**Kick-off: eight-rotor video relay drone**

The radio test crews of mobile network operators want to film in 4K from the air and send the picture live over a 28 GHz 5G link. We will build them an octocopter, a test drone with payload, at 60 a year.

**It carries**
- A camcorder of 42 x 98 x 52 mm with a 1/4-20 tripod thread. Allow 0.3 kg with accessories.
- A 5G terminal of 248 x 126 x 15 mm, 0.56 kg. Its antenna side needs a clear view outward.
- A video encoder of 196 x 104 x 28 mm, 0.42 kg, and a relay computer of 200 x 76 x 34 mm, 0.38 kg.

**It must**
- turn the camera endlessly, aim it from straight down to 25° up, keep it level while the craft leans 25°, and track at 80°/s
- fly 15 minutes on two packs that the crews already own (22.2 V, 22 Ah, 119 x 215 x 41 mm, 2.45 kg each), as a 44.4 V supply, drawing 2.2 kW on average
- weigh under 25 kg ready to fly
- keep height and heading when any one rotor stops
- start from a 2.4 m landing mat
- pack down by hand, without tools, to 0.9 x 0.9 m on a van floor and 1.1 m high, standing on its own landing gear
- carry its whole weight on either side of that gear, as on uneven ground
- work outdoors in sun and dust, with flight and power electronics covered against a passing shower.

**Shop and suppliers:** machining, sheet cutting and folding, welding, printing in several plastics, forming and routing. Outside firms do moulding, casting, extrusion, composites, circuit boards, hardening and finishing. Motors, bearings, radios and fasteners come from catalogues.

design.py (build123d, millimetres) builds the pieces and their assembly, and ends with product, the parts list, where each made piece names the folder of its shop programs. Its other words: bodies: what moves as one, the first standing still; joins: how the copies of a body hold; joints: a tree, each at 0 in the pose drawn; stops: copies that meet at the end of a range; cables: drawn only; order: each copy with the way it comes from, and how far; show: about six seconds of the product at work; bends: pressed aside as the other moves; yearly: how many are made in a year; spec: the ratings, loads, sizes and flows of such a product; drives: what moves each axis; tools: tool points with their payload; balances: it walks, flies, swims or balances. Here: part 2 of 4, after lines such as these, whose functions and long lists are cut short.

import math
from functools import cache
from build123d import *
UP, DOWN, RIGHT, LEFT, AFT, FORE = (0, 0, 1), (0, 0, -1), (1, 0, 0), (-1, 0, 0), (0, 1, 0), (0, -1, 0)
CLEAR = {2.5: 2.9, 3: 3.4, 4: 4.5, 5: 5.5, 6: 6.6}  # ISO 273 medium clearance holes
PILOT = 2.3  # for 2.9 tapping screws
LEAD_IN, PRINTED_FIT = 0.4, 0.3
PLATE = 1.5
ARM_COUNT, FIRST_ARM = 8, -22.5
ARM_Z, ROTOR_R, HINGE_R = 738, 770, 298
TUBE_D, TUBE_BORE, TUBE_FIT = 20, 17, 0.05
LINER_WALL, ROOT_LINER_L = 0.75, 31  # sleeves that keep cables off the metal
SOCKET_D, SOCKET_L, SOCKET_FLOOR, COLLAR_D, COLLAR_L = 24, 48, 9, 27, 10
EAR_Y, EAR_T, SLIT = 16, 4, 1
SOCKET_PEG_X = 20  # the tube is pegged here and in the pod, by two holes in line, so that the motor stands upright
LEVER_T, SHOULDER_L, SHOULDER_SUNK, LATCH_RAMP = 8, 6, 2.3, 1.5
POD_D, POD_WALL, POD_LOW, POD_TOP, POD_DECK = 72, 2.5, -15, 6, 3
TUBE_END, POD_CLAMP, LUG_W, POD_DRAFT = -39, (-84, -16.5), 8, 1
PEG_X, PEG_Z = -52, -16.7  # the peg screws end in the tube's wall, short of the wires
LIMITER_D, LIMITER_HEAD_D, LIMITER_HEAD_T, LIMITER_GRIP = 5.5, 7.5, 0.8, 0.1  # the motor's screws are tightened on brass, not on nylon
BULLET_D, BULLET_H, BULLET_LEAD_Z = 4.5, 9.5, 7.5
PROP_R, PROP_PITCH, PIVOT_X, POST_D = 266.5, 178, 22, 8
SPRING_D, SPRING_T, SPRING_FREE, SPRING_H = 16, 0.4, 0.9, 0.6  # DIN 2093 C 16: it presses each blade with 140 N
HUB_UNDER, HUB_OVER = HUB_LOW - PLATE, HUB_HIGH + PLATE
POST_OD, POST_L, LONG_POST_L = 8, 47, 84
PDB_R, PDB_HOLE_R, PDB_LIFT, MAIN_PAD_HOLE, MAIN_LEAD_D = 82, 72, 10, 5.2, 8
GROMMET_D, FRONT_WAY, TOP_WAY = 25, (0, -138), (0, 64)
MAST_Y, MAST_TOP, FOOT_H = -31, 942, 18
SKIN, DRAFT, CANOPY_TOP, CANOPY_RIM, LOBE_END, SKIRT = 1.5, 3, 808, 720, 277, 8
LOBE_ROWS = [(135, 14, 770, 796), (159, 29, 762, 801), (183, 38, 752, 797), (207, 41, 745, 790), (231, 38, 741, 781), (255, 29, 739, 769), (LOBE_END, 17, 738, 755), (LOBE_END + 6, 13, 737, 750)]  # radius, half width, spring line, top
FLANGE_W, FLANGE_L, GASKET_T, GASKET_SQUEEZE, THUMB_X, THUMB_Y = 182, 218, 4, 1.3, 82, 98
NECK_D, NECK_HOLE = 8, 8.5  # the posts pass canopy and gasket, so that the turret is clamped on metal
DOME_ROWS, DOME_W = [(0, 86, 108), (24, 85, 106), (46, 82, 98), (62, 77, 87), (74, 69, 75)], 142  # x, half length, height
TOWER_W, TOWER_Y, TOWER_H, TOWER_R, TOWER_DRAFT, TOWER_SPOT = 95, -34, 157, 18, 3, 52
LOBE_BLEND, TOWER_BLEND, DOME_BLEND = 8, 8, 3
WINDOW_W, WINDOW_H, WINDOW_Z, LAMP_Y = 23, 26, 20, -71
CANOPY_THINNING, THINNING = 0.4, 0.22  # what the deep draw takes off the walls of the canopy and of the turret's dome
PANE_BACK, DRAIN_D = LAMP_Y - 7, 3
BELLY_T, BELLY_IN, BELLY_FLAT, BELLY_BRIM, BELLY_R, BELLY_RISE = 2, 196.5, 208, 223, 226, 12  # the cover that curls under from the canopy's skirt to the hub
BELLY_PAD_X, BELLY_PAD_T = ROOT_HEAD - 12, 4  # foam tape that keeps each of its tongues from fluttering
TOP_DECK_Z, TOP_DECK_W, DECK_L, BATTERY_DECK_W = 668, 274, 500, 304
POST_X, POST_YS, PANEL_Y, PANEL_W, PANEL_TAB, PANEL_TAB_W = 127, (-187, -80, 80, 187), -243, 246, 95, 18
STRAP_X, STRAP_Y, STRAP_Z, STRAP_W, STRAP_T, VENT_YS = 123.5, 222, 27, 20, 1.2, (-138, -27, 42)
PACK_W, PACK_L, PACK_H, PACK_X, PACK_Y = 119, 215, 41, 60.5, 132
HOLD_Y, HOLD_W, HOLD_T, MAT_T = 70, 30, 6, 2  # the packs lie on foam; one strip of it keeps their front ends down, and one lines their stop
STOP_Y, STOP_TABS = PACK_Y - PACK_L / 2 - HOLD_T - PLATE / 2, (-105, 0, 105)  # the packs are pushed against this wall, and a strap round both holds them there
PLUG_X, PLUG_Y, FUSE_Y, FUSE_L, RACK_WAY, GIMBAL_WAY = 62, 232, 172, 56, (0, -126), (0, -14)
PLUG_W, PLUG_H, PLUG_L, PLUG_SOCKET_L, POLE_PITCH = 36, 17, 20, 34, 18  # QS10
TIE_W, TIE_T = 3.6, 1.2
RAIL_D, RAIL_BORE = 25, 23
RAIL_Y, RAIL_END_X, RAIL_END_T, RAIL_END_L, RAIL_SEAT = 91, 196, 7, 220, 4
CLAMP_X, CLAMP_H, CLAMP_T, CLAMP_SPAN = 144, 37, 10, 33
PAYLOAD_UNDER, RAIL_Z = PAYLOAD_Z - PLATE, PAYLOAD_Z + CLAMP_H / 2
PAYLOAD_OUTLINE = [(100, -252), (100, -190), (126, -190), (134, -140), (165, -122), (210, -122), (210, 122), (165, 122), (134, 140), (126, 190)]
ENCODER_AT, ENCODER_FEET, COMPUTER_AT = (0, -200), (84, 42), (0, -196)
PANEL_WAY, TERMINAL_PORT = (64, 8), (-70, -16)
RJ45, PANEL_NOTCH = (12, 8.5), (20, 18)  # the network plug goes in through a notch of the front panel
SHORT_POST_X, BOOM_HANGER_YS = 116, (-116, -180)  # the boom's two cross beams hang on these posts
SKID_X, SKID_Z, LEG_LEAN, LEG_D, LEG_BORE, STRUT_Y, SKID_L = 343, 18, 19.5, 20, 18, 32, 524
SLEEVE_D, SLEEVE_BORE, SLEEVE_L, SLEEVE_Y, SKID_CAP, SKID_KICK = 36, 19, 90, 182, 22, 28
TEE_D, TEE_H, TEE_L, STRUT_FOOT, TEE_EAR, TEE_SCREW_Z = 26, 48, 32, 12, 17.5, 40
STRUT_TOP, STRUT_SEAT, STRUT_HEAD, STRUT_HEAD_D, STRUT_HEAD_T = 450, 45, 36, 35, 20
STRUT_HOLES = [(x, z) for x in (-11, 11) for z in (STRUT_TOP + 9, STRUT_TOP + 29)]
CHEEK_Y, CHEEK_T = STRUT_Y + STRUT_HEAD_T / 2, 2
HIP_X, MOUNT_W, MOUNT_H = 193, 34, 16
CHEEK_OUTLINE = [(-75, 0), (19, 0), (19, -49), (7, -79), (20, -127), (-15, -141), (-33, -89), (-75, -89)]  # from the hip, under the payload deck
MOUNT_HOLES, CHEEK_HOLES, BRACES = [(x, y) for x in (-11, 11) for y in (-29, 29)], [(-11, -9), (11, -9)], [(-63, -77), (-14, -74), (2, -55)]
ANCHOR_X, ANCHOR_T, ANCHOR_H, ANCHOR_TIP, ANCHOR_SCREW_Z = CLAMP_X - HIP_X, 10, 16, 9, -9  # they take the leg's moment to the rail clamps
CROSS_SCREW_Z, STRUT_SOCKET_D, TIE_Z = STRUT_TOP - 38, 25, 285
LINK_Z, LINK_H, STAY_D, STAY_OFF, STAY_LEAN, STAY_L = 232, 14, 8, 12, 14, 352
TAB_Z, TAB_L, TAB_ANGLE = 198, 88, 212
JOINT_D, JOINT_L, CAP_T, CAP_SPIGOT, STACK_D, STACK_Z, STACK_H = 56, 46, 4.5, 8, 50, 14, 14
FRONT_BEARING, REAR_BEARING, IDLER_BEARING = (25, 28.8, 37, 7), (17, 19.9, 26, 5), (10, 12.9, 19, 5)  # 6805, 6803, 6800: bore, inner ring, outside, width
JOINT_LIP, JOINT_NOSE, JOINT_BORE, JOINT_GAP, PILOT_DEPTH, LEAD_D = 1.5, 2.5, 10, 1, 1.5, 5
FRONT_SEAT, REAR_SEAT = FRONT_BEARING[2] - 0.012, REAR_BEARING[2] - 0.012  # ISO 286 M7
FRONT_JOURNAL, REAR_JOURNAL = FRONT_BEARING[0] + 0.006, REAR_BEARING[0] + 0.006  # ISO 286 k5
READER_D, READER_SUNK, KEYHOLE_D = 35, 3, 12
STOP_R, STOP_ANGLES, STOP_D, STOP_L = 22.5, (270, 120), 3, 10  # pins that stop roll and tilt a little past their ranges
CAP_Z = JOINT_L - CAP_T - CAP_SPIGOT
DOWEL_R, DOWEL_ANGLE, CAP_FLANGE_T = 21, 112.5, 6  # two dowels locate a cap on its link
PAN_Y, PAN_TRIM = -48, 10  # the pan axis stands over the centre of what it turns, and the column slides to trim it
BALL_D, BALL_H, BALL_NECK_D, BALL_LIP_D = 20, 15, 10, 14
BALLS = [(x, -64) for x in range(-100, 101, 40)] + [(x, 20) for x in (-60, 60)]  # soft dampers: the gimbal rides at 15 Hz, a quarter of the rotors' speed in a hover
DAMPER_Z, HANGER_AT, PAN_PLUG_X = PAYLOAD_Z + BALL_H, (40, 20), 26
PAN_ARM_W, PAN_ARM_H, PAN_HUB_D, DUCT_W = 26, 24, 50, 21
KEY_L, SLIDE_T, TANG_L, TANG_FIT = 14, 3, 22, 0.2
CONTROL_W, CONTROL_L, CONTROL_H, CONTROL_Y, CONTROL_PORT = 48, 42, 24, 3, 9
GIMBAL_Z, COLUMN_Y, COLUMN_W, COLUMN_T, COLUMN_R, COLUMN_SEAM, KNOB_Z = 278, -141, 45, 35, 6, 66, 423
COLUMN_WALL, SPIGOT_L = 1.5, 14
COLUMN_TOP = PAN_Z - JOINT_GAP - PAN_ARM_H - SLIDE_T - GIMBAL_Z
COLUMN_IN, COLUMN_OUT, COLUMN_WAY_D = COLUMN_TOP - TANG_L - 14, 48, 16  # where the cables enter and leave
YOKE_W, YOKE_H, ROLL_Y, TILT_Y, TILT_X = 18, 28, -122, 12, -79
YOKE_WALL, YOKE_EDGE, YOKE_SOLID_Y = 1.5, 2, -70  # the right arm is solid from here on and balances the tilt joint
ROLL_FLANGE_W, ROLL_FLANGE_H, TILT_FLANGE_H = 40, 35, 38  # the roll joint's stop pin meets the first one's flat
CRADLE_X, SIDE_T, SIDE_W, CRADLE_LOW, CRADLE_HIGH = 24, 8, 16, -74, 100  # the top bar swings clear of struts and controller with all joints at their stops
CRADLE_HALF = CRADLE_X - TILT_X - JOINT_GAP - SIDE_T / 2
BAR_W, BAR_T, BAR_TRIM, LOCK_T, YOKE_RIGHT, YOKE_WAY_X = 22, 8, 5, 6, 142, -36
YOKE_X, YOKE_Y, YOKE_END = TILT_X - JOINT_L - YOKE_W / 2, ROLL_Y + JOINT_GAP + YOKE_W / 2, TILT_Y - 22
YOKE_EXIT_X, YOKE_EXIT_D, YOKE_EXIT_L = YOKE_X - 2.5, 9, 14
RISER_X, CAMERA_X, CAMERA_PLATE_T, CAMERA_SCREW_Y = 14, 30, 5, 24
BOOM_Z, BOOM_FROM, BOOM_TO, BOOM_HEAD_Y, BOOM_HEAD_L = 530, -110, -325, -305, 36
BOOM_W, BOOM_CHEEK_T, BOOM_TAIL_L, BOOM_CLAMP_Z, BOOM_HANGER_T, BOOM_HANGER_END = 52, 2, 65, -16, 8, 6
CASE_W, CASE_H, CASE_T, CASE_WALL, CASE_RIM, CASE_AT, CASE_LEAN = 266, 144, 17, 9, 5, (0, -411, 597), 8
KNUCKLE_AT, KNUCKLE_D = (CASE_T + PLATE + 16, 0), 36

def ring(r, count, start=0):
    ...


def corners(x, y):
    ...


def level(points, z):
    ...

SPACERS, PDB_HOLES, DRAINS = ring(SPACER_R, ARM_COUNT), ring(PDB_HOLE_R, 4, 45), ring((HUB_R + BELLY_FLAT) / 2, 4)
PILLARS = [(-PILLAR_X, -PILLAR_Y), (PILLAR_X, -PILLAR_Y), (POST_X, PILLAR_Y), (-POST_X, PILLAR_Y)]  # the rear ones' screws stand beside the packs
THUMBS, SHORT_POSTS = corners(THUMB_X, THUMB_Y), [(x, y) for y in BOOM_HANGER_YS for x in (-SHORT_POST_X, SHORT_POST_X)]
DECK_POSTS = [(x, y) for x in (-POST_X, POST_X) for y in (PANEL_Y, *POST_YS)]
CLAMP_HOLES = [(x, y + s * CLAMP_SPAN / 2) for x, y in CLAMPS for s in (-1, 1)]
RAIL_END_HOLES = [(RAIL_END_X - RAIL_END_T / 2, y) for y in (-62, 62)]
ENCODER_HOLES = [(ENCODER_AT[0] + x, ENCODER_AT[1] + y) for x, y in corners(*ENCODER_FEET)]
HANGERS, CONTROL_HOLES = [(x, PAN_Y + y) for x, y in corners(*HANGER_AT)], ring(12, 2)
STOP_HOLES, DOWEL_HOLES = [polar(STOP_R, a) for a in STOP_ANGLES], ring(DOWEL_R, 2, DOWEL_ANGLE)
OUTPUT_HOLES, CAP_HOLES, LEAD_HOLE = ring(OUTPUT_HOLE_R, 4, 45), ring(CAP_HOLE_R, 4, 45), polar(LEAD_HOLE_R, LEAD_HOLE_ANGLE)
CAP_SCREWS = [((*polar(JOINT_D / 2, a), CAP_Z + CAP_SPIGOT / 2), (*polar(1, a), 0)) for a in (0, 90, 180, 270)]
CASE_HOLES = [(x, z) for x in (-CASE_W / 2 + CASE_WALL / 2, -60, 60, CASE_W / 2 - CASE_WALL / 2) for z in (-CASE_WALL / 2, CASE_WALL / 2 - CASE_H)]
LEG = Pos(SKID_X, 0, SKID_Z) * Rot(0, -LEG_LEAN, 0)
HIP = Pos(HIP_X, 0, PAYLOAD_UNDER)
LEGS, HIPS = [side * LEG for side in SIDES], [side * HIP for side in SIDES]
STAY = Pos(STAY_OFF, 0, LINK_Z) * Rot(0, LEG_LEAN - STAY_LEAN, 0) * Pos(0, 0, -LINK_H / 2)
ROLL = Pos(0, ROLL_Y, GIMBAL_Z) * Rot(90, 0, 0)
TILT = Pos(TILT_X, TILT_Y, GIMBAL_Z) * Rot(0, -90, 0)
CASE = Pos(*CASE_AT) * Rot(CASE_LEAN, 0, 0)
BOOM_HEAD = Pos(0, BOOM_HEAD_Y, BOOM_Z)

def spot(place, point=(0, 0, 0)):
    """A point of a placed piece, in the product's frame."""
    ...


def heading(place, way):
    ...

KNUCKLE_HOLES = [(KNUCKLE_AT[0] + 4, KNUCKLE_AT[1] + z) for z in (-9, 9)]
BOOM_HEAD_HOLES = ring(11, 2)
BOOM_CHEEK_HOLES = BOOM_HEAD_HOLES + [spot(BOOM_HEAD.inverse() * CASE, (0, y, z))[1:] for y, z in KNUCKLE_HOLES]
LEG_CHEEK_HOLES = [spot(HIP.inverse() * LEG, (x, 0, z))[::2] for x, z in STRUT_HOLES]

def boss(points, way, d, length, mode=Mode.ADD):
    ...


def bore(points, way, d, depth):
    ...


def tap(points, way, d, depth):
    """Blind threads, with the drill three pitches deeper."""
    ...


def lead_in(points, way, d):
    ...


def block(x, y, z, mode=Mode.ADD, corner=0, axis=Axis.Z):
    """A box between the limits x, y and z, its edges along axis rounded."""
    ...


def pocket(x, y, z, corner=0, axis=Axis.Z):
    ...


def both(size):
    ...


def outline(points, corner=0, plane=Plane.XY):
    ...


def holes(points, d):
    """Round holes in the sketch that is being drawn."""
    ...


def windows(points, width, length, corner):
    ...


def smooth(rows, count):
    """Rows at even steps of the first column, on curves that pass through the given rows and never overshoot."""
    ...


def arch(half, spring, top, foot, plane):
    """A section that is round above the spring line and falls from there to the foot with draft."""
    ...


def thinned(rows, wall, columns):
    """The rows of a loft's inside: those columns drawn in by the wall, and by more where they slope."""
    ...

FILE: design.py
def belly_body(wall):
    """Upside down, as it is formed: the belly cover's outside before trimming, or with a wall the tool under it."""
    shift = wall * math.tan(math.atan2(BELLY_RISE, BELLY_BRIM - BELLY_FLAT) / 2)
    top, brim = BELLY_T - wall, BELLY_T - wall - BELLY_RISE
    with BuildPart() as body:
        revolve(outline([(0, top), (BELLY_FLAT - shift, top), (BELLY_BRIM - shift, brim), (0, brim)], plane=Plane.XZ), Axis.Z)
    return body.part


def belly_outline():
    flank = [(r, half - 1) for r, half, *_ in LOBE_ROWS[3:-1]]
    with BuildSketch() as star:
        Circle(BELLY_R)
        with PolarLocations(0, ARM_COUNT, FIRST_ARM):
            Polygon(*[(r, -half) for r, half in flank], *flank[::-1], align=None)
        fillet([v for v in star.vertices() if math.isclose(math.hypot(v.X, v.Y), BELLY_R) and abs(v.Y) > 1], 4)
    return star.sketch


def make_belly_cover():
    with BuildPart() as belly:  # its brim lies inside the canopy's skirt, which sheds the rain
        extrude(Plane.XY.offset(-BELLY_RISE) * belly_outline(), amount=BELLY_T)
        add(belly_body(0))
        add(belly_body(BELLY_T), mode=Mode.SUBTRACT)
        bore([(0, 0, 0)], UP, 2 * BELLY_IN, BELLY_T)
        bore(level(DRAINS, 0), UP, DRAIN_D, BELLY_T)
    return belly.part


def make_belly_pad():
    with BuildPart() as pad:
        block(both(20), both(20), (0, BELLY_PAD_T), corner=2)
    return pad.part


@cache
def turret_body(wall):
    """The turret's outside before trimming, or with a wall the tool under it."""
    rows = [(-x, half, high) for x, half, high in DOME_ROWS[:0:-1]] + DOME_ROWS
    with BuildPart() as tower:
        with BuildSketch():
            with Locations((0, TOWER_Y)):
                RectangleRounded(TOWER_W - 2 * wall, TOWER_W - 2 * wall, TOWER_R - wall)
        extrude(amount=TOWER_H - wall, taper=TOWER_DRAFT)
        fillet(tower.faces().sort_by(Axis.Z)[-1].edges(), 8 - wall)
        with Locations((0, TOWER_Y, TOWER_H - wall)):
            Cone(TOWER_SPOT / 2 - 3, TOWER_SPOT / 2, 1, align=(Align.CENTER, Align.CENTER, Align.MAX), mode=Mode.SUBTRACT)
    with BuildPart() as body:
        loft([arch(half, 0, high, -20, Plane.YZ.offset(x)) for x, half, high in thinned(smooth(rows, 13), wall or THINNING, (1, 2))])
        split(bisect_by=Plane.XY.offset(-2))
        for s in (-1, 1):
            split(bisect_by=Plane((s * (DOME_W / 2 - wall), 0, 0), z_dir=(-s, 0, -math.tan(math.radians(DRAFT + 0.5)))))
        fillet([e for e in body.edges() if abs(e.center().X) > DOME_W / 3 and e.center().Z > 0], 7 - wall)
        add(tower.part)
        fillet(body.edges(Select.NEW), TOWER_BLEND + wall)
        block(both(FLANGE_W + 40), both(FLANGE_L + 40), (-SKIRT, SKIN - wall))
        fillet(body.edges(Select.NEW), DOME_BLEND + wall)
    return body.part


def make_turret():
    with BuildPart() as turret:
        add(turret_body(0))
        block(both(FLANGE_W), both(FLANGE_L), (-1, TOWER_H + 1), Mode.INTERSECT, corner=7)
        add(turret_body(SKIN), mode=Mode.SUBTRACT)
        pocket(both(WINDOW_W), (LAMP_Y - 30, LAMP_Y), (WINDOW_Z - WINDOW_H / 2, WINDOW_Z + WINDOW_H / 2), 4, Axis.Y)
        bore(level(THUMBS, 0), UP, CLEAR[4], SKIN)
    return turret.part


def make_window_pane():
    with BuildPart() as pane:
        block(both(WINDOW_W - 0.2), (LAMP_Y - 30, PANE_BACK), (WINDOW_Z - WINDOW_H / 2 + 0.1, WINDOW_Z + WINDOW_H / 2 - 0.1), corner=3.9, axis=Axis.Y)
        add(turret_body(0), mode=Mode.INTERSECT)
    return pane.part


def make_turret_gasket():
    with BuildPart() as gasket:
        with BuildSketch():
            RectangleRounded(FLANGE_W, FLANGE_L, 7)
            windows([(0, 0)], FLANGE_W - 32, FLANGE_L - 36, 12)
            holes(THUMBS, NECK_HOLE)
        extrude(amount=GASKET_T)
    return gasket.part


# Rack

PANEL_TABS = (-PANEL_TAB, PANEL_TAB)
PANEL_SLOTS = [(x, PANEL_Y) for x in PANEL_TABS] + [(x, STOP_Y) for x in STOP_TABS]
SOCKET_TIES = [(x, PLUG_Y - y) for x in (-PLUG_X, PLUG_X) for y in (7, PLUG_SOCKET_L - 7)]


def panel_slots():
    with Locations(*PANEL_SLOTS):
        Rectangle(PANEL_TAB_W + 0.2, PLATE + 0.2, mode=Mode.SUBTRACT)


def make_top_deck():
    with BuildPart() as deck:
        with BuildSketch() as flat:
            RectangleRounded(TOP_DECK_W, DECK_L, 4)
            with Locations(*corners(TOP_DECK_W / 2, DECK_L / 2 - 11)):
                RectangleRounded(26, 22, 9)
            holes(DECK_POSTS, CLEAR[4])
            holes(PILLARS, CLEAR[5])
            holes([FRONT_WAY], GROMMET_D)
            panel_slots()
            windows(corners(POST_X - 8, 168), 4, 50, 1.9)
            windows([(x + s * (PLUG_W / 2 + 1.5), y) for x, y in SOCKET_TIES for s in (-1, 1)], 3, TIE_W + 2.4, 1)
            windows([(x, -48) for x in (-57, 57)], 96, 116, 14)  # under the hub
            windows([(x, 122) for x in (-57, 57)], 96, 62, 14)
        extrude(amount=PLATE)
    return deck.part


def make_battery_deck():
    with BuildPart() as deck:
        with BuildSketch():
            RectangleRounded(BATTERY_DECK_W, DECK_L, 8)
            holes(DECK_POSTS + SHORT_POSTS, CLEAR[4])
            holes(CLAMP_HOLES, CLEAR[3])
            holes([RACK_WAY], GROMMET_D)
            panel_slots()
            windows([(x, y) for x in (-POST_X, POST_X) for y in VENT_YS], 10, 46, 4.9)
            windows([(x, STRAP_Y) for x in (-STRAP_X, STRAP_X)], 8, STRAP_W + 6, 3)
            for y, length in ((-46, 112), (78, 80), (160, 48)):
                windows([(x, y) for x in (-56, 56)], 92, length, 14)
            windows([(x, COMPUTER_AT[1]) for x in (-45, 45)], 76, 50, 14)
        extrude(amount=PLATE)
    return deck.part


def tabbed_wall(width, tabs):
    """A wall between battery deck and top deck, in the sketch that is being drawn."""
    Rectangle(width, POST_L)
    with Locations(*[(x, 0) for x in tabs]):
        Rectangle(PANEL_TAB_W, POST_L + 2 * PLATE)


def make_front_panel():
    with BuildPart() as panel:
        with BuildSketch():
            tabbed_wall(PANEL_W - 2, PANEL_TABS)
            windows([(PANEL_WAY[0], -POST_L / 2)], PANEL_NOTCH[0], 2 * PANEL_NOTCH[1], 4)
        extrude(amount=PLATE)
    return panel.part


def make_battery_stop():
    with BuildPart() as stop:
        with BuildSketch():
            tabbed_wall(2 * PACK_X + PACK_W, STOP_TABS)
            windows(ring(STOP_TABS[-1] / 2, 2), 64, 24, 10)
        extrude(amount=PLATE)
    return stop.part


def make_battery_pad():
    with BuildPart() as pad:
        block(both(2 * PACK_X + PACK_W - 20), both(HOLD_W), (0, HOLD_T), corner=4)
    return pad.part


def make_battery_mat():
    with BuildPart() as mat:
        block(both(2 * PACK_X + PACK_W), both(PACK_L), (0, MAT_T), corner=4)
    return mat.part


def make_payload_deck():
    with BuildPart() as deck:
        with BuildSketch():
            add(outline(PAYLOAD_OUTLINE + [(-x, y) for x, y in PAYLOAD_OUTLINE[::-1]], 8))
            holes(CLAMP_HOLES + ENCODER_HOLES + [(s * x, y) for s in (-1, 1) for x, y in RAIL_END_HOLES], CLEAR[3])
            holes(SHORT_POSTS + [spot(hip, p)[:2] for hip in HIPS for p in MOUNT_HOLES], CLEAR[4])
            holes(BALLS, BALL_NECK_D)
            holes(HANGERS, POST_OD + 10)  # the gimbal sways in these
            holes([GIMBAL_WAY], GROMMET_D)
            windows([(x, ENCODER_AT[1] - 14) for x in (-37, 37)], 62, 48, 12)
            windows([(-56, 118), (56, 118)], 98, 112, 12)
            windows([(-138, 0), (138, 0)], 46, 110, 12)
        extrude(amount=PLATE)
    return deck.part


def make_rail_clamp():
    with BuildPart() as clamp:  # bonded on its rail
        block(both(CLAMP_T), both(CLAMP_SPAN + 7), both(CLAMP_H))
        bore([(CLAMP_T / 2, 0, 0)], LEFT, RAIL_D + 0.1, CLAMP_T)
        lead_in([(CLAMP_T / 2, 0, 0)], LEFT, RAIL_D + 0.1)
        bore([(0, y, CLAMP_H / 2) for y in both(CLAMP_SPAN)], DOWN, CLEAR[3], CLAMP_H)
    return clamp.part


def make_rail_end():
    with BuildPart() as end:
        with BuildSketch(Plane.YZ) as flat:
            Rectangle(RAIL_END_L, CLAMP_H - 1, align=(Align.CENTER, Align.MIN))
            fillet(flat.vertices().group_by(Axis.Y)[-1], 16)
            holes([(y, CLAMP_H / 2) for y in (-RAIL_Y, RAIL_Y)], 15)
            windows([(y, CLAMP_H / 2 + 2) for y in (-37, 37)], 66, 15, 7)
        extrude(amount=RAIL_END_T)
        bore([(0, y, CLAMP_H / 2) for y in (-RAIL_Y, RAIL_Y)], RIGHT, RAIL_D + 0.1, RAIL_SEAT)
        lead_in([(0, y, CLAMP_H / 2) for y in (-RAIL_Y, RAIL_Y)], RIGHT, RAIL_D + 0.1)
        tap([(RAIL_END_T / 2, y, 0) for _, y in RAIL_END_HOLES], UP, 3, 7.5)
    return end.part


# Legs

def make_leg_mount():
    stay = HIP.inverse() * LEG * STAY
    with BuildPart() as mount:
        block(both(MOUNT_W), both(2 * CHEEK_Y), (-MOUNT_H, 0))
        pocket((-MOUNT_W, -8), both(40), (-MOUNT_H, 0), 5.5)
        for s in (-1, 1):
            pocket((-5, 6.5), (s * 9, s * 38), (-MOUNT_H, 0), 5.5)
        bore(level(MOUNT_HOLES, 0), DOWN, 4, MOUNT_H)
        for s in (-1, 1):
            tap([(x, s * CHEEK_Y, z) for x, z in CHEEK_HOLES], (0, -s, 0), 3, 7)
        bore([spot(stay, (0, 0, STAY_L))], heading(stay, DOWN), STAY_D + 0.1, 30)
    return mount.part


def make_leg_cheek():
    with BuildPart() as cheek:
        with BuildSketch():
            add(outline(CHEEK_OUTLINE, 4))
            holes(CHEEK_HOLES + LEG_CHEEK_HOLES, CLEAR[3])
            holes([*BRACES, (ANCHOR_X, ANCHOR_SCREW_Z)], CLEAR[4])
            windows([(-45, -44)], 36, 36, 8)
        extrude(amount=CHEEK_T)
    return cheek.part


ANCHOR_FOOT, ANCHOR_END, ANCHOR_HOLES = CHEEK_Y + CHEEK_T, RAIL_Y + CLAMP_SPAN / 2 + 5.5, [(0, RAIL_Y + y, 0) for y in both(CLAMP_SPAN)]


def make_leg_anchor():
    with BuildPart() as anchor:
        with BuildSketch(Plane.YZ) as side:
            add(outline([(ANCHOR_FOOT, 0), (ANCHOR_END, 0), (ANCHOR_END, -ANCHOR_TIP), (RAIL_Y + 9, -ANCHOR_TIP), (RAIL_Y - 9, -ANCHOR_H), (ANCHOR_FOOT, -ANCHOR_H)]))
            fillet([v for v in side.vertices() if abs(v.X - RAIL_Y) < 10], 8)
        extrude(amount=ANCHOR_T / 2, both=True)
        tap(ANCHOR_HOLES, DOWN, 3, 11)
        tap([(0, ANCHOR_FOOT, ANCHOR_SCREW_Z)], AFT, 4, 10)
    return anchor.part


STRUT_SOCKET_PROFILE = [(LEG_D / 2 + 0.45, -STRUT_SEAT), (STRUT_SOCKET_D / 2 - 0.4, -STRUT_SEAT), (STRUT_SOCKET_D / 2, 0.4 - STRUT_SEAT), (STRUT_SOCKET_D / 2, 0.5), (STRUT_HEAD_D / 2 - 0.5, 0.5),
                        (STRUT_HEAD_D / 2 - 0.5, STRUT_HEAD), (7.5, STRUT_HEAD), (7.5, -2), (LEG_D / 2 + 0.05, -2), (LEG_D / 2 + 0.05, 0.4 - STRUT_SEAT)]


def make_strut_socket():
    with BuildPart() as socket:
        revolve(outline(STRUT_SOCKET_PROFILE, plane=Plane.XZ), Axis.Z)
        for s in (-1, 1):
            pocket(both(STRUT_HEAD_D), (s * STRUT_HEAD_T / 2, s * STRUT_HEAD_D), (0, STRUT_HEAD))
        bore([(x, -STRUT_HEAD_T, z - STRUT_TOP) for x, z in STRUT_HOLES], AFT, CLEAR[3], 2 * STRUT_HEAD_T)
        bore([(0, 0, CROSS_SCREW_Z - STRUT_TOP)], FORE, PILOT, STRUT_SOCKET_D)
    return socket.part


def make_skid_tee():
    with BuildPart() as tee:
        boss([(0, -TEE_L / 2, 0)], AFT, TEE_D, TEE_L)
        boss([(0, 0, 0)], UP, TEE_D - 1, TEE_H)
        block((0, TEE_EAR + 4), both(TEE_L - 4), both(8), corner=3.5)
        block((-TEE_EAR - 4, 0), both(8), (TEE_SCREW_Z - 5, TEE_SCREW_Z + 5), corner=3.5, axis=Axis.Y)
        bore([(0, -TEE_L / 2, 0)], AFT, LEG_D + TUBE_FIT, TEE_L)
        bore([(0, 0, STRUT_FOOT)], UP, LEG_D + TUBE_FIT, TEE_H)
        pocket((0, TEE_D), both(TEE_L), both(SLIT))
        pocket((-TEE_D, 0), both(SLIT), (STRUT_FOOT + 6, TEE_H))
        bore([(TEE_EAR, y, -4) for y in (-9, 9)], UP, CLEAR[3], 8)
        bore([(-TEE_EAR, -4, TEE_SCREW_Z)], AFT, CLEAR[3], 8)
    return tee.part


def make_skid_end():
    with BuildPart() as end:
        boss([(0, -SKID_CAP, 0)], AFT, 25, SKID_CAP + 4)
        with Locations(Rot(SKID_KICK, 0, 0) * Pos(0, 27, -2)):
            add(toe())
        bore([(0, -SKID_CAP, 0)], AFT, LEG_D + PRINTED_FIT, SKID_CAP)
    return end.part


def toe():
    with BuildPart() as loop:
        Box(27, 52, 22)
        fillet(loop.edges(), 5)
        pocket(both(30), (-6, 20), both(11), 4, Axis.X)
    return loop.part


def make_skid_sleeve():
    with BuildPart() as sleeve:
        boss([(0, 0, -SLEEVE_L / 2)], UP, SLEEVE_D, SLEEVE_L)
        bore([(0, 0, -SLEEVE_L / 2)], UP, SLEEVE_BORE, SLEEVE_L)
    return sleeve.part


def make_cross_link():
    with BuildPart() as link:
        with BuildSketch() as flat:
            with Locations((0, -STRUT_Y), (0, STRUT_Y)):
                Circle(12.5)
            Rectangle(8, 2 * STRUT_Y)
            with Locations((STAY_OFF - 2, 0)):
                SlotCenterToCenter(4, 15)
            holes([(0, -STRUT_Y), (0, STRUT_Y)], LEG_D + PRINTED_FIT)
        extrude(amount=LINK_H / 2, both=True)
        bore([spot(Pos(0, 0, -LINK_Z) * STAY, (0, 0, -2))], heading(STAY, UP), STAY_D + PRINTED_FIT, LINK_H + 4)
    return link.part


def make_leg_stay():
    with BuildPart() as stay:
        boss([(0, 0, 0)], UP, STAY_D, STAY_L)
        bore([(0, 0, 0)], UP, STAY_D - 2, STAY_L)
    return stay.part


def make_antenna_clamp():
    with BuildPart() as clamp:
        boss([(0, 0, -9)], UP, 27, 18)
        block((0, TAB_L), both(6), both(18), corner=2, axis=Axis.Y)
        block((-TEE_EAR - 4, 0), both(8), both(12), corner=3.5, axis=Axis.Y)
        bore([(0, 0, -9)], UP, LEG_D + TUBE_FIT, 18)
        pocket((-TEE_D, 0), both(SLIT), both(18))
        bore([(-TEE_EAR, -4, 0)], AFT, CLEAR[3], 8)
    return clamp.part


# Gimbal

def make_damper_plate():
    (front_x, front_y), (rear_x, rear_y), rim = BALLS[5], BALLS[-1], BALL_D / 2
    with BuildPart() as plate:
        with BuildSketch():
            add(outline([(-front_x, front_y), (front_x, front_y), (rear_x, rear_y), (-rear_x, rear_y)]))
            offset(amount=rim)
            holes(BALLS, BALL_NECK_D)
            holes(HANGERS, CLEAR[4])
            windows([(0, (front_y + rear_y) / 2)], 56, 60, 12)
        extrude(amount=PLATE)
    return plate.part


def keyhole():
    """Behind a joint's cap: the motor's plug passes the middle, and its lead slides out to its place."""
    with BuildSketch() as way:
        Circle(KEYHOLE_D / 2)
        SlotCenterPoint(Vector(LEAD_HOLE) / 2, LEAD_HOLE, LEAD_D + 1)
    return way.sketch


def make_pan_plate():
    with BuildPart() as plate:
        with BuildSketch():
            RectangleRounded(*(2 * half + 18 for half in HANGER_AT), 9)
            holes(corners(*HANGER_AT), CLEAR[4])
            holes(CAP_HOLES, CLEAR[3])
            add(keyhole(), mode=Mode.SUBTRACT)
        extrude(amount=PLATE)
    return plate.part


HOUSING_L = JOINT_L - CAP_T
HOUSING_PROFILE = [(17, 0), (JOINT_D / 2 - 1, 0), (JOINT_D / 2, 1), (JOINT_D / 2, HOUSING_L), (STACK_D / 2 + 0.425, HOUSING_L), (STACK_D / 2 + 0.025, HOUSING_L - 0.4), (STACK_D / 2 + 0.025, STACK_Z), (24, STACK_Z),
                   (24, JOINT_LIP + FRONT_BEARING[3]), (FRONT_SEAT / 2 + 0.4, JOINT_LIP + FRONT_BEARING[3]), (FRONT_SEAT / 2, JOINT_LIP + FRONT_BEARING[3] - 0.4), (FRONT_SEAT / 2, JOINT_LIP), (17, JOINT_LIP)]
SHAFT_PROFILE = [(JOINT_BORE / 2, -JOINT_NOSE), (FRONT_JOURNAL / 2 - 0.4, -JOINT_NOSE), (FRONT_JOURNAL / 2, 0.4 - JOINT_NOSE), (FRONT_JOURNAL / 2, JOINT_LIP + FRONT_BEARING[3]), (14.2, JOINT_LIP + FRONT_BEARING[3]),
                 (14.2, STACK_Z - 2), (12.985, STACK_Z - 2), (12.985, STACK_Z + STACK_H + 2), (12.5, STACK_Z + STACK_H + 2.5), (9.8, STACK_Z + STACK_H + 2.5), (9.8, CAP_Z), (REAR_JOURNAL / 2, CAP_Z), (REAR_JOURNAL / 2, CAP_Z + 5.6),
                 (REAR_JOURNAL / 2 - 0.4, CAP_Z + 6), (7.48, CAP_Z + 6), (7.48, CAP_Z + 8), (JOINT_BORE / 2, CAP_Z + 8)]
CAP_PROFILE = [(REAR_SEAT / 2 + 0.4, CAP_Z), (STACK_D / 2 - 0.4, CAP_Z), (STACK_D / 2, CAP_Z + 0.4), (STACK_D / 2, HOUSING_L), (JOINT_D / 2, HOUSING_L), (JOINT_D / 2, JOINT_L - 1), (JOINT_D / 2 - 1, JOINT_L), (READER_D / 2, JOINT_L),
               (READER_D / 2, JOINT_L - READER_SUNK), (11.75, JOINT_L - READER_SUNK), (11.75, CAP_Z + REAR_BEARING[3] + 0.2), (REAR_SEAT / 2, CAP_Z + REAR_BEARING[3] + 0.2), (REAR_SEAT / 2, CAP_Z + 0.4)]


def make_joint_housing():
    with BuildPart() as housing:
        revolve(outline(HOUSING_PROFILE, plane=Plane.XZ), Axis.Z)
        for point, way in CAP_SCREWS:
            bore([point], -Vector(way), CLEAR[3], 5)
        bore(level(STOP_HOLES, 0), UP, STOP_D + 0.1, STOP_L / 2)
    return housing.part


def make_joint_shaft():
    with BuildPart() as shaft:
        revolve(outline(SHAFT_PROFILE, plane=Plane.XZ), Axis.Z)
        tap(level(OUTPUT_HOLES, -JOINT_NOSE), UP, 3, 7.5)
    return shaft.part


def make_joint_cap():
    with BuildPart() as cap:
        revolve(outline(CAP_PROFILE, plane=Plane.XZ), Axis.Z)
        tap(level(CAP_HOLES, JOINT_L), DOWN, 3, 7.5)
        bore([(*LEAD_HOLE, JOINT_L)], DOWN, LEAD_D, JOINT_L - CAP_Z)
        bore(level(DOWEL_HOLES, JOINT_L), DOWN, STOP_D, STOP_L / 2)
        for point, way in CAP_SCREWS:
            tap([Vector(point) - Vector(way) * (JOINT_D - STACK_D) / 2], -Vector(way), 3, 6.5)
    return cap.part


def output_seat(place, thick):
    """The pilot, screw holes and cable hole for a joint's shaft, in a link that is that thick under the screws' heads."""
    way = heading(place, DOWN)
    bore([spot(place, (0, 0, -JOINT_GAP))], way, FRONT_BEARING[0] + 0.05, PILOT_DEPTH)
    bore([spot(place, (x, y, -JOINT_GAP)) for x, y in OUTPUT_HOLES], way, CLEAR[3], thick)
    bore([spot(place, (0, 0, -JOINT_GAP))], way, JOINT_BORE, thick)


def cap_seat(place):
    """Screw, dowel and cable holes for a joint's cap."""
    way = heading(place, UP)
    bore([spot(place, p) for p in level(CAP_HOLES, JOINT_L)], way, CLEAR[3], CAP_FLANGE_T)
    bore([spot(place, p) for p in level(DOWEL_HOLES, JOINT_L)], way, STOP_D + 0.02, CAP_FLANGE_T)
    extrude(place * Pos(0, 0, JOINT_L) * keyhole(), amount=CAP_FLANGE_T, dir=way, mode=Mode.SUBTRACT)


def make_pan_arm():
    """About the pan joint's output face."""
    top, low, slide = -JOINT_GAP, -JOINT_GAP - PAN_ARM_H, COLUMN_Y - PAN_Y
    nose, tail = slide - COLUMN_T / 2, CONTROL_Y + CONTROL_L / 2 - PAN_Y
    with BuildPart() as arm:
        with BuildSketch(Plane.XY.offset(low)) as plan:
            Circle(PAN_HUB_D / 2)
            with Locations((0, (nose + tail) / 2)):
                Rectangle(PAN_ARM_W, tail - nose)
            fillet([v for v in plan.vertices() if 1 < abs(v.Y) < PAN_HUB_D / 2], 11)
        extrude(amount=PAN_ARM_H)
        pocket(both(PAN_HUB_D), (PAN_HUB_D / 2, tail), (low, top - SIDE_T))  # the controller hangs under the tail
        with BuildSketch(Plane.XY.offset(low)):  # cable duct, and the slide's guide
            Circle(PAN_HUB_D / 2 - 3)
            Rectangle(DUCT_W, -nose, align=(Align.CENTER, Align.MAX))
        extrude(amount=PAN_ARM_H - SIDE_T, mode=Mode.SUBTRACT)
        with BuildSketch(Plane.XY.offset(top)):
            with Locations((0, slide)):
                SlotOverall(2 * PAN_TRIM + 4.1, CLEAR[4], rotation=90)
        extrude(amount=-SIDE_T, mode=Mode.SUBTRACT)
        output_seat(Pos(), SIDE_T)
        bore([(0, CONTROL_Y - PAN_Y + x, top) for x, _ in CONTROL_HOLES], DOWN, CLEAR[3], SIDE_T)
    return arm.part


def column_block(z, inset=0, mode=Mode.ADD):
    """The column's section between two heights, drawn in by so much all round."""
    block(both(COLUMN_W - 2 * inset), [COLUMN_Y + y for y in both(COLUMN_T - 2 * inset)], z, mode, COLUMN_R - inset)


KEY_TOP = COLUMN_TOP + SLIDE_T + PAN_ARM_H - SIDE_T - 0.5


def make_pan_slide():
    """About the roll axis. Its key runs in the pan arm, and the lock lever draws its flange up against the arm's walls."""
    with BuildPart() as slide:
        column_block((COLUMN_TOP, COLUMN_TOP + SLIDE_T))
        column_block((COLUMN_TOP - TANG_L, COLUMN_TOP), COLUMN_WALL + TANG_FIT / 2)
        block(both(DUCT_W - 0.1), (COLUMN_Y - KEY_L / 2, COLUMN_Y + KEY_L / 2), (COLUMN_TOP, KEY_TOP), corner=2)
        chamfer(slide.faces().sort_by(Axis.Z)[0].edges() + slide.faces().sort_by(Axis.Z)[-1].edges(), 2 * LEAD_IN)
        pocket((-10, 18), (COLUMN_Y - 13, COLUMN_Y + 13), (COLUMN_TOP - TANG_L, COLUMN_TOP - 1), 5.5)
        tap([(0, COLUMN_Y, KEY_TOP)], DOWN, 4, 12)
        bore([(0, COLUMN_Y, KNOB_Z - GIMBAL_Z)], LEFT, 6, COLUMN_W / 2)
    return slide.part


def make_gimbal_column():
    """About the roll axis."""
    with BuildPart() as column:
        column_block((COLUMN_SEAM, COLUMN_TOP))
        column_block((COLUMN_SEAM, COLUMN_TOP), COLUMN_WALL, Mode.SUBTRACT)
        bore([(0, COLUMN_Y, COLUMN_IN)], AFT, COLUMN_WAY_D, COLUMN_T)
        bore([(0, COLUMN_Y, KNOB_Z - GIMBAL_Z)], LEFT, CLEAR[6], COLUMN_W)
    return column.part


ROLL_SEAT, FOOT_UNDER = ROLL_Y - JOINT_L, JOINT_D / 2 + 2.5
ROLL_BACK = ROLL_SEAT - CAP_FLANGE_T


def make_column_foot():
    """About the roll axis: it flares from the column to the roll joint's cap."""
    fore, aft = COLUMN_Y - COLUMN_T / 2, COLUMN_Y + COLUMN_T / 2
    with BuildPart() as foot:
        with BuildSketch(Plane.YZ) as side:
            add(outline([(ROLL_BACK, 0), (ROLL_SEAT, 0), (ROLL_SEAT, FOOT_UNDER), (aft, FOOT_UNDER), (aft, COLUMN_SEAM), (fore, COLUMN_SEAM), (ROLL_BACK, FOOT_UNDER)]))
            fillet(side.vertices().sort_by_distance((ROLL_BACK, FOOT_UNDER))[0], 12)
        extrude(amount=COLUMN_W / 2, both=True)
        fillet(foot.edges().filter_by(Axis.Z).group_by(Axis.Y)[-1], COLUMN_R)
        with BuildSketch(Plane.XZ.offset(-ROLL_SEAT)) as flange:
            Circle(JOINT_D / 2)
            Rectangle(COLUMN_W, JOINT_D / 2 - 1, align=(Align.CENTER, Align.MIN))
            split(bisect_by=Plane.XZ.offset(1 - JOINT_D / 2))
            fillet([v for v in flange.vertices() if 1 < v.Y < JOINT_D / 2 - 2], 6)
        extrude(amount=CAP_FLANGE_T)
        column_block((COLUMN_SEAM, COLUMN_SEAM + SPIGOT_L), COLUMN_WALL + TANG_FIT / 2)  # bonded in the column
        chamfer(foot.faces().sort_by(Axis.Z)[-1].edges(), 2 * LEAD_IN)
        pocket(both(COLUMN_W - 7), (fore + 3.5, aft - 3.5), (FOOT_UNDER + 2.5, COLUMN_TOP), 9.5)
        bore([(0, COLUMN_Y, COLUMN_OUT)], FORE, COLUMN_WAY_D, COLUMN_T)
        cap_seat(Pos(0, 0, -GIMBAL_Z) * ROLL)
    return foot.part

YOKE_PATH = [(YOKE_X, YOKE_Y + 42), (YOKE_X + 42, YOKE_Y), (YOKE_RIGHT - 24, YOKE_Y), (YOKE_RIGHT, YOKE_Y + 24)]
YOKE_LID_Z, YOKE_LID_END, TILT_SEAT, TILT_FLANGE_Y = YOKE_WALL - YOKE_H / 2, YOKE_SOLID_Y + 12, TILT_X - JOINT_L, YOKE_END - 10


def yoke_band(width, start, end):
    """The yoke in plan, from that y on its left arm to that on its right."""
    with BuildSketch() as strip:
        with BuildLine():
            FilletPolyline((YOKE_X, start), *YOKE_PATH, (YOKE_RIGHT, end), radius=20)
            offset(amount=width / 2)
        make_face()
    return strip.sketch


def make_gimbal_yoke():
    """About the roll axis: a channel that its lid closes to a box."""
    roll, tilt = (Pos(0, 0, -GIMBAL_Z) * place for place in (ROLL, TILT))
    front = YOKE_Y - YOKE_W / 2
    with BuildPart() as yoke:
        extrude(yoke_band(YOKE_W, YOKE_END + 1, TILT_Y + 30), amount=YOKE_H / 2, both=True)
        fillet(yoke.faces().sort_by(Axis.Z)[-1].edges(), YOKE_EDGE)
        pocket((2 * YOKE_X, 0), (YOKE_END, TILT_Y), both(YOKE_H))
        pocket((2 * YOKE_X, 0), (front, TILT_Y), (-YOKE_H, YOKE_LID_Z))  # the lid's rebate
        pocket((0, 2 * YOKE_RIGHT), (front, YOKE_LID_END), (-YOKE_H, YOKE_LID_Z))
        block(both(ROLL_FLANGE_W), (front, front + CAP_FLANGE_T), both(ROLL_FLANGE_H))
        with BuildSketch(Plane.YZ.offset(TILT_SEAT)):
            with Locations((TILT_Y, 0)):
                Circle(JOINT_D / 2)
                Rectangle(JOINT_D + 1, TILT_FLANGE_H, mode=Mode.INTERSECT)
                Rectangle(TILT_Y - TILT_FLANGE_Y, TILT_FLANGE_H, align=(Align.MAX, Align.CENTER))
        extrude(amount=-CAP_FLANGE_T)
        with BuildSketch(Plane.XY.offset(YOKE_LID_Z)) as duct:
            add(yoke_band(YOKE_W - 2 * YOKE_WALL, TILT_FLANGE_Y - 8, YOKE_SOLID_Y))
            with Locations((0, front)):
                Rectangle(ROLL_FLANGE_W + 2, 2 * SIDE_T, mode=Mode.SUBTRACT)
            fillet([v for v in duct.vertices() if abs(v.X) < ROLL_FLANGE_W], 3.2)
        extrude(amount=YOKE_H - 2 * YOKE_WALL, dir=UP, mode=Mode.SUBTRACT)
        output_seat(roll, SIDE_T)
        bore([(x, YOKE_Y, z) for x, z in OUTPUT_HOLES], AFT, 6, YOKE_W)  # the screws' way in
        cap_seat(tilt)
        bore([(YOKE_EXIT_X, YOKE_END, 0)], FORE, YOKE_EXIT_D, 20)  # the cables' way out
        bore([(YOKE_RIGHT + YOKE_W / 2, TILT_Y, 0)], LEFT, IDLER_BEARING[2] + 0.05, YOKE_W - 2)
        lead_in([(YOKE_RIGHT + YOKE_W / 2, TILT_Y, 0)], LEFT, IDLER_BEARING[2] + 0.05)
        bore([(YOKE_RIGHT, TILT_Y, 0)], LEFT, 16, YOKE_W)
    return yoke.part


def make_yoke_lid():
    with BuildPart() as lid:
        extrude(yoke_band(YOKE_W, YOKE_END + 1, YOKE_LID_END), amount=YOKE_WALL, dir=UP)
        pocket((2 * YOKE_X, 0), (YOKE_END, TILT_Y), (0, YOKE_WALL))
        pocket((0, 2 * YOKE_RIGHT), (YOKE_LID_END - 0.3, TILT_Y), (0, YOKE_WALL))
        pocket(both(ROLL_FLANGE_W + 0.6), (ROLL_Y, ROLL_Y + JOINT_GAP + CAP_FLANGE_T + 0.3), (0, YOKE_WALL))
        pocket((TILT_SEAT - CAP_FLANGE_T - 0.3, 0), (TILT_FLANGE_Y - 0.3, TILT_Y), (0, YOKE_WALL))
        bore([(YOKE_WAY_X, YOKE_Y, 0)], UP, JOINT_BORE, YOKE_WALL)
    return lid.part


def make_idler_cover():
    with BuildPart() as cover:
        boss([(0, 0, 0)], UP, IDLER_BEARING[2] - 0.1, YOKE_WALL)
    return cover.part


def make_cradle_side():
    """In the tilt joint's frame: x is up."""
    with BuildPart() as side:
        with BuildSketch(Plane.XY.offset(-JOINT_GAP)) as flat:
            Circle(18)
            with Locations(((CRADLE_LOW + CRADLE_HIGH) / 2, 0)):
                Rectangle(CRADLE_HIGH - CRADLE_LOW, SIDE_W)
            fillet([v for v in flat.vertices() if abs(v.X) < 17], 8)
            windows([(53, 0)], 58, 7, 3.4)
            windows([(-38, 0)], 28, 7, 3.4)
        extrude(amount=-SIDE_T)
        output_seat(Pos(), SIDE_T)
        tap([(CRADLE_HIGH, 0, -JOINT_GAP - SIDE_T / 2)], LEFT, 4, 11)
        tap([(CRADLE_LOW, 0, -JOINT_GAP - SIDE_T / 2)], RIGHT, 4, 11)
    return side.part


def make_cradle_bar():
    with BuildPart() as bar:
        with BuildSketch():
            RectangleRounded(2 * CRADLE_HALF + 16, BAR_W, 4)
            windows(ring(CRADLE_HALF, 2), CLEAR[4], 2 * BAR_TRIM + CLEAR[4], 2.2)  # the lower bar slides fore and aft under its lock levers
            windows([(0, 0)], 2 * CRADLE_HALF - 36, CLEAR[4], 2.2)  # the camera slides to its balance
        extrude(amount=BAR_T)
        pocket(both(2 * CRADLE_HALF - 24), both(12), (BAR_T / 2, BAR_T), 5.9)
    return bar.part


IDLER_X, IDLER_FLANGE_T = CRADLE_X + CRADLE_HALF + SIDE_T / 2 - PILOT_DEPTH, 7
IDLER_R, IDLER_L = IDLER_BEARING[0] / 2 - 0.01, YOKE_RIGHT - IDLER_X
IDLER_PROFILE = [(0, 0), (FRONT_BEARING[0] / 2 - LEAD_IN, 0), (FRONT_BEARING[0] / 2, LEAD_IN), (FRONT_BEARING[0] / 2, IDLER_FLANGE_T), (IDLER_R, IDLER_FLANGE_T), (IDLER_R, IDLER_L - LEAD_IN),
                 (IDLER_R - LEAD_IN, IDLER_L), (0, IDLER_L)]  # screwed to the cradle as a joint's shaft is; it floats endwise in its bearing


def make_idler_pin():
    with BuildPart() as pin:
        revolve(outline(IDLER_PROFILE, plane=Plane.XZ), Axis.Z)
        bore(level(OUTPUT_HOLES, 0), UP, 3, IDLER_FLANGE_T)
    return pin.part


def make_lock_lever():
    with BuildPart() as lever:  # locked on its M4 screw, it is the handle that clamps a balance slide
        with BuildSketch():
            with Locations((-14, 0)):
                SlotCenterToCenter(28, 13)
            holes([(0, 0)], 4)
            windows([(-19, 0)], 22, 6, 2.9)
        extrude(amount=LOCK_T)
    return lever.part


def make_camera_plate():
    with BuildPart() as plate:
        with BuildSketch():
            RectangleRounded(44, 104, 6)
            holes(ring(RISER_X, 2), CLEAR[4])
            windows([(0, CAMERA_SCREW_Y + 4)], 6.6, 30, 3.2)  # for a 1/4-20 tripod screw, ISO 1222
        extrude(amount=CAMERA_PLATE_T)
        bore(level(ring(RISER_X, 2), CAMERA_PLATE_T), DOWN, 8.5, 2.5)
    return plate.part


# Terminal boom

def make_boom_hanger():
    """A trussed cross beam that takes the boom's load out to two posts."""
    top, end = PAYLOAD_UNDER - BOOM_Z, SHORT_POST_X + 6
    half = [(8, -22), (8, -11), (end - 12, top - BOOM_HANGER_END), (end, top - BOOM_HANGER_END), (end, top)]
    with BuildPart() as hanger:
        with BuildSketch(Plane.XZ):
            add(outline(half + [(-x, z) for x, z in half[::-1]]))
            for s in (-1, 1):
                add(outline([(s * 2.5, top - 4), (s * 2.5, 17), (s * 17, -1), (s * (end - 19), top - 4)][::s], 3.2), mode=Mode.SUBTRACT)
        extrude(amount=BOOM_HANGER_T / 2, both=True)
        bore([(0, -BOOM_HANGER_T / 2, 0)], AFT, LEG_D + TUBE_FIT, BOOM_HANGER_T)
        lead_in([(0, -BOOM_HANGER_T / 2, 0)], AFT, LEG_D + TUBE_FIT)
        pocket(both(3.2), both(BOOM_HANGER_T), (-22, 0))
        bore([(0, 0, BOOM_CLAMP_Z)], RIGHT, CLEAR[4], 8)
        bore([(0, 0, BOOM_CLAMP_Z)], LEFT, 4, 8)
        bore([(x, 0, top) for x in both(2 * SHORT_POST_X)], DOWN, CLEAR[4], BOOM_HANGER_END)
    return hanger.part


def make_boom_head():
    with BuildPart() as head:
        block(both(BOOM_W), both(BOOM_HEAD_L), (-7, 7))
        boss([(0, -BOOM_HEAD_L / 2, 0)], AFT, 28, BOOM_HEAD_L)
        block(both(16), both(BOOM_HEAD_L), (-22, 0))
        fillet([e for e in head.edges().filter_by(Axis.Y) if abs(math.hypot(e.center().X, e.center().Z) - 14) < 0.01], 3.2)
        bore([(0, -BOOM_HEAD_L / 2, 0)], AFT, LEG_D + 0.1, BOOM_HEAD_L)
        lead_in([(0, BOOM_HEAD_L / 2, 0)], FORE, LEG_D + 0.1)
        for s in (-1, 1):
            tap([(s * BOOM_W / 2, y, 0) for y, _ in BOOM_HEAD_HOLES], (-s, 0, 0), 4, 10)
    return head.part


def make_boom_cheek():
    knuckle, elbow = Vector(spot(BOOM_HEAD.inverse() * CASE, (0, KNUCKLE_AT[0] + 3, KNUCKLE_AT[1]))[1:]), Vector(-14, 4)
    with BuildPart() as cheek:
        with BuildSketch():
            SlotCenterPoint((knuckle + elbow) / 2, knuckle, 28)
            with Locations(knuckle):
                Circle(KNUCKLE_D / 2)
            SlotCenterToCenter(24, 26)
            SlotOverall(BOOM_TAIL_L, 18, align=(Align.MIN, Align.CENTER))
            windows([(BOOM_TAIL_L - 22, 0)], 34, 8, 3.9)
            holes(BOOM_CHEEK_HOLES, CLEAR[4])
            holes([knuckle + (elbow - knuckle) * share for share in (0.4, 0.68)], 14)
        extrude(amount=BOOM_CHEEK_T)
    return cheek.part


KNUCKLE_SCREWS = [(x, KNUCKLE_AT[1] + 10) for x in (-12, 12)]


def make_terminal_knuckle():
    """In the case's frame."""
    with BuildPart() as knuckle:
        with BuildSketch(Plane.YZ):
            with Locations(KNUCKLE_AT):
                Circle(KNUCKLE_D / 2 - 2)
                Rectangle(16, KNUCKLE_D - 4, align=(Align.MAX, Align.CENTER))
            holes([(KNUCKLE_AT[0] - 6, KNUCKLE_AT[1] - 4)], 12)
        extrude(amount=BOOM_W / 2, both=True)
        for s in (-1, 1):
            tap([(s * BOOM_W / 2, y, z) for y, z in KNUCKLE_HOLES], (-s, 0, 0), 4, 10)
        tap([(x, CASE_T + PLATE, z) for x, z in KNUCKLE_SCREWS], AFT, 4, 10)
    return knuckle.part


def make_terminal_case():
    with BuildPart() as case:
        block(both(CASE_W), (0, CASE_T), (-CASE_H, 0), corner=6, axis=Axis.Y)
        chamfer(case.faces().sort_by(Axis.Y)[0].edges(), 1.5)
        pocket(both(CASE_W - 2 * CASE_WALL), (2, CASE_T), (CASE_WALL - CASE_H, -CASE_WALL), 5, Axis.Y)
        pocket(both(CASE_W - 2 * (CASE_WALL + CASE_RIM)), (-1, 3), (CASE_WALL + CASE_RIM - CASE_H, -CASE_WALL - CASE_RIM), 2, Axis.Y)  # the antenna's view; the rim holds the terminal
        bore([(x, CASE_T, z) for x, z in CASE_HOLES], FORE, PILOT, 12)
    return case.part


def make_terminal_back():
    with BuildPart() as back:
        with BuildSketch():
            with Locations((0, -CASE_H / 2)):
                RectangleRounded(CASE_W, CASE_H, 6)
            with Locations((0, 0), (0, -CASE_H)):
                RectangleRounded(124, 38, 6)
            holes(CASE_HOLES, CLEAR[3])
            holes(KNUCKLE_SCREWS, CLEAR[4])
            holes([(x, y) for x in (-50, -34, 34, 50) for y in (9, -CASE_H - 9)] + [TERMINAL_PORT], 12)
            windows([(x, -CASE_H / 2 - 7) for x in (-71, 71)], 94, 100, 12)
        extrude(amount=PLATE)
    return back.part


# Bought parts, to their catalogue sizes

ARM_TUBE_L = ROTOR_R + TUBE_END - HINGE_R - SOCKET_FLOOR
RAIL_L, STRUT_L, MAST_L = 2 * (RAIL_END_X - RAIL_END_T + RAIL_SEAT), STRUT_TOP - 2 - STRUT_FOOT, MAST_TOP - HUB_OVER - FOOT_H


def tube(d, inside, length):
    with BuildPart() as part:
        boss([(0, 0, 0)], UP, d, length)
        bore([(0, 0, 0)], UP, inside, length)
    return part.part


def make_arm_tube():
    with BuildPart() as arm:
        boss([(SOCKET_FLOOR, 0, 0)], RIGHT, TUBE_D, ARM_TUBE_L)
        bore([(SOCKET_FLOOR, 0, 0)], RIGHT, TUBE_BORE, ARM_TUBE_L)
        bore([(x, 0, 0) for x in (SOCKET_PEG_X, ROTOR_R + PEG_X - HINGE_R)], DOWN, 3, TUBE_D)  # drilled in line
    return arm.part


def make_leg_strut():
    with BuildPart() as strut:
        add(tube(LEG_D, LEG_BORE, STRUT_L))
        bore([(0, 0, CROSS_SCREW_Z - STRUT_FOOT)], FORE, 3, LEG_D)
    return strut.part


def liner(d, length):
    return tube(d - 0.05, d - 2 * LINER_WALL, length)


SCREW_HEADS = {"ISO4762": {2.5: (4.5, 2.5, 2), 3: (5.5, 3, 2.5), 4: (7, 4, 3)}, "ISO7380": {3: (5.7, 1.65, 2), 4: (7.6, 2.2, 2.5), 5: (9.5, 2.75, 3)}, "TAPPING": {2.9: (5.5, 2.4, 1.5)}}  # across, high, key


@cache
def screw(name):
    standard, size = name.split()
    d, length = map(float, size.lstrip("M").split("x"))
    across, high, key = SCREW_HEADS[standard][d]
    crown = [(across / 2, high - 0.3), (across / 2 - 0.3, high)] if standard == "ISO4762" else [(across / 2, 0.15 * high), (0.4 * across, 0.62 * high), (0.24 * across, high)]
    with BuildPart() as part:
        revolve(outline([(0, -length), (0.38 * d, -length), (d / 2, 0.12 * d - length), (d / 2, 0), (across / 2, 0), *crown, (0, high)], plane=Plane.XZ), Axis.Z)
        with BuildSketch(Plane.XY.offset(high)):
            RegularPolygon(key / 2, 6, major_radius=False)
        extrude(amount=-0.55 * high, mode=Mode.SUBTRACT)
    return part.part


def hexagon(flats, length, d):
    with BuildPart() as part:
        with BuildSketch():
            RegularPolygon(flats / 2, 6, major_radius=False)
            holes([(0, 0)], d)
        extrude(amount=length)
    return part.part


def make_standoff():
    with BuildPart() as standoff:
        boss([(0, 0, 0)], UP, 6.5, PDB_LIFT)
        chamfer(standoff.edges().filter_by(GeomType.CIRCLE), 0.44)
        with BuildSketch():
            RegularPolygon(5.5 / 2, 6, major_radius=False, rotation=30)
            holes([(0, 0)], 3)
        extrude(amount=PDB_LIFT, mode=Mode.INTERSECT)
    return standoff.part


def make_lock_nut():
    with BuildPart() as nut:
        add(hexagon(5.5, 2.4, 3))
        add(tube(5.2, 3, 4))
    return nut.part


def make_latch_stud():
    with BuildPart() as stud:
        boss([(0, 0, 0)], DOWN, 4, 20)
    return stud.part


def make_hook_screw():
    with BuildPart() as part:
        boss([(0, 0, -1.5)], DOWN, 3, 5.5)
        boss([(0, 0, 0)], DOWN, 2.2, 1.5)
        boss([(0, 0, 0)], UP, 3.98, SHOULDER_L)
        boss([(0, 0, SHOULDER_L)], UP, 7, 3)
        with BuildSketch(Plane.XY.offset(SHOULDER_L + 3)):
            RegularPolygon(1, 6, major_radius=False)
        extrude(amount=-1.5, mode=Mode.SUBTRACT)
    return part.part


def thumb_screw(d, length, head, high, disc, collar, notches, notch):
    with BuildPart() as part:  # a knurl is drawn as notches, and a knob with its stud in one
        boss([(0, 0, 0)], DOWN, d, length)
        boss([(0, 0, 0)], UP, collar, high)
        with BuildSketch(Plane.XY.offset(high)):
            Circle(head / 2)
            holes(ring(head / 2 + notch / 5, notches), notch)
        extrude(amount=-disc)
    return part.part


def make_stop_pin():
    with BuildPart() as pin:
        Cylinder(STOP_D / 2, STOP_L, align=(Align.CENTER, Align.CENTER, Align.MIN))
        chamfer(pin.edges().filter_by(GeomType.CIRCLE), 0.3)
    return pin.part


def make_cable_tie():
    """Round a strut and the aerial's lead, which lies at +x."""
    r = LEG_D / 2
    with BuildPart() as tie:
        with BuildSketch():
            Circle(r + 1.2)
            with Locations((r + 1, 0)):
                Circle(2.4)
            holes([(0, 0)], LEG_D)
            holes([(r + 1, 0)], 2.4)
        extrude(amount=1.8, both=True)
        block((-3.2, 3.2), (-r - 5, -r - 0.4), both(6.2), corner=1)
    return tie.part


def make_pin_clip():
    with BuildPart() as clip:
        add(tube(7, 3.2, 0.6))
        pocket((0, 5), both(2.7), (0, 1))
    return clip.part


def grommet(hole, inside):
    with BuildPart() as part:
        boss([(0, 0, 0), (0, 0, -PLATE - 2)], UP, hole + 5, 2)
        boss([(0, 0, 0)], DOWN, hole, PLATE)
        bore([(0, 0, 2)], DOWN, inside, PLATE + 4)
    return part.part


def make_socket_tie():
    with BuildPart() as tie:
        block(both(PLUG_W + 2 * TIE_T), both(TIE_W), (-PLATE - TIE_T, PLUG_H + TIE_T), corner=1.5, axis=Axis.Y)
        pocket(both(PLUG_W), both(TIE_W), (-PLATE, PLUG_H))
        block(both(6.4), both(6.2), (PLUG_H + 0.4, PLUG_H + 5), corner=1)
    return tie.part


def make_limiter():
    with BuildPart() as limiter:  # its knurl is drawn plain
        boss([(0, 0, 0)], UP, LIMITER_HEAD_D, LIMITER_HEAD_T)
        boss([(0, 0, 0)], DOWN, LIMITER_D, POD_DECK)
        bore([(0, 0, LIMITER_HEAD_T)], DOWN, CLEAR[3], POD_DECK + LIMITER_HEAD_T)
    return limiter.part


def make_bullet_connector():
    with BuildPart() as bullet:  # the socket with its side-entry plug in it
        boss([(0, 0, 0)], UP, BULLET_D, BULLET_H)
        chamfer(bullet.edges().sort_by(Axis.Z)[-1], LEAD_IN)
    return bullet.part


def make_blade_spring():
    inner, outer = POST_D / 2 + 0.1, SPRING_D / 2
    with BuildPart() as spring:  # at its free height
        revolve(outline([(outer, 0), (outer, SPRING_T), (inner, SPRING_FREE), (inner, SPRING_FREE - SPRING_T)], plane=Plane.XZ), Axis.Z)
    return spring.part


def make_damper_ball():
    neck, lip = BALL_NECK_D / 2, BALL_LIP_D / 2
    with BuildPart() as ball:
        with BuildSketch(Plane.XZ):
            with BuildLine():
                ThreePointArc((lip, 0), (BALL_D / 2, BALL_H / 2), (lip, BALL_H))
                ThreePointArc((neck - 2, 1.5), (BALL_D / 2 - 2, BALL_H / 2), (neck - 2, BALL_H - 1.5))
                for z, s in ((0, -1), (BALL_H, 1)):
                    Polyline(*[(r, z + s * out) for r, out in ((lip, 0), (neck, 0), (neck, PLATE), (lip, PLATE), (lip, PLATE + 2), (neck - 2, PLATE + 2), (neck - 2, -1.5))])
            make_face()
        revolve(axis=Axis.Z)
    return ball.part


def make_joint_stator():
    with BuildPart() as stack:
        with BuildSketch():
            Circle(STACK_D / 2)
            Circle(17.5, mode=Mode.SUBTRACT)
            with PolarLocations(17.5, 18):
                Rectangle(2.4, 1.2, mode=Mode.SUBTRACT)
        extrude(amount=STACK_H)
    return stack.part


def make_joint_windings():
    with BuildPart() as windings:
        add(tube(46.8, 37.6, 4))
        with Locations((0, 0, 4)), PolarLocations(21, 18):
            Box(7, 0.8, 6, mode=Mode.SUBTRACT)
    return windings.part


def make_joint_rotor():
    with BuildPart() as rotor:
        with BuildSketch():
            Circle(16.9)
            Circle(13, mode=Mode.SUBTRACT)
            with PolarLocations(16.9, 20):
                Rectangle(4.2, 0.5, mode=Mode.SUBTRACT)
        extrude(amount=STACK_H + 4)
    return rotor.part


def make_slip_ring_body():
    with BuildPart() as body:
        boss([(0, 0, 0)], UP, 24, 2)
        boss([(0, 0, 0)], UP, 16, 34)
        bore([(0, 0, 0)], UP, 7.2, 20)
    return body.part


def make_slip_ring_rotor():
    with BuildPart() as rotor:
        boss([(0, 0, 19.8)], DOWN, 7, 26.3)
        boss([(0, 0, -6.5)], DOWN, JOINT_BORE - 0.05, 6)
    return rotor.part
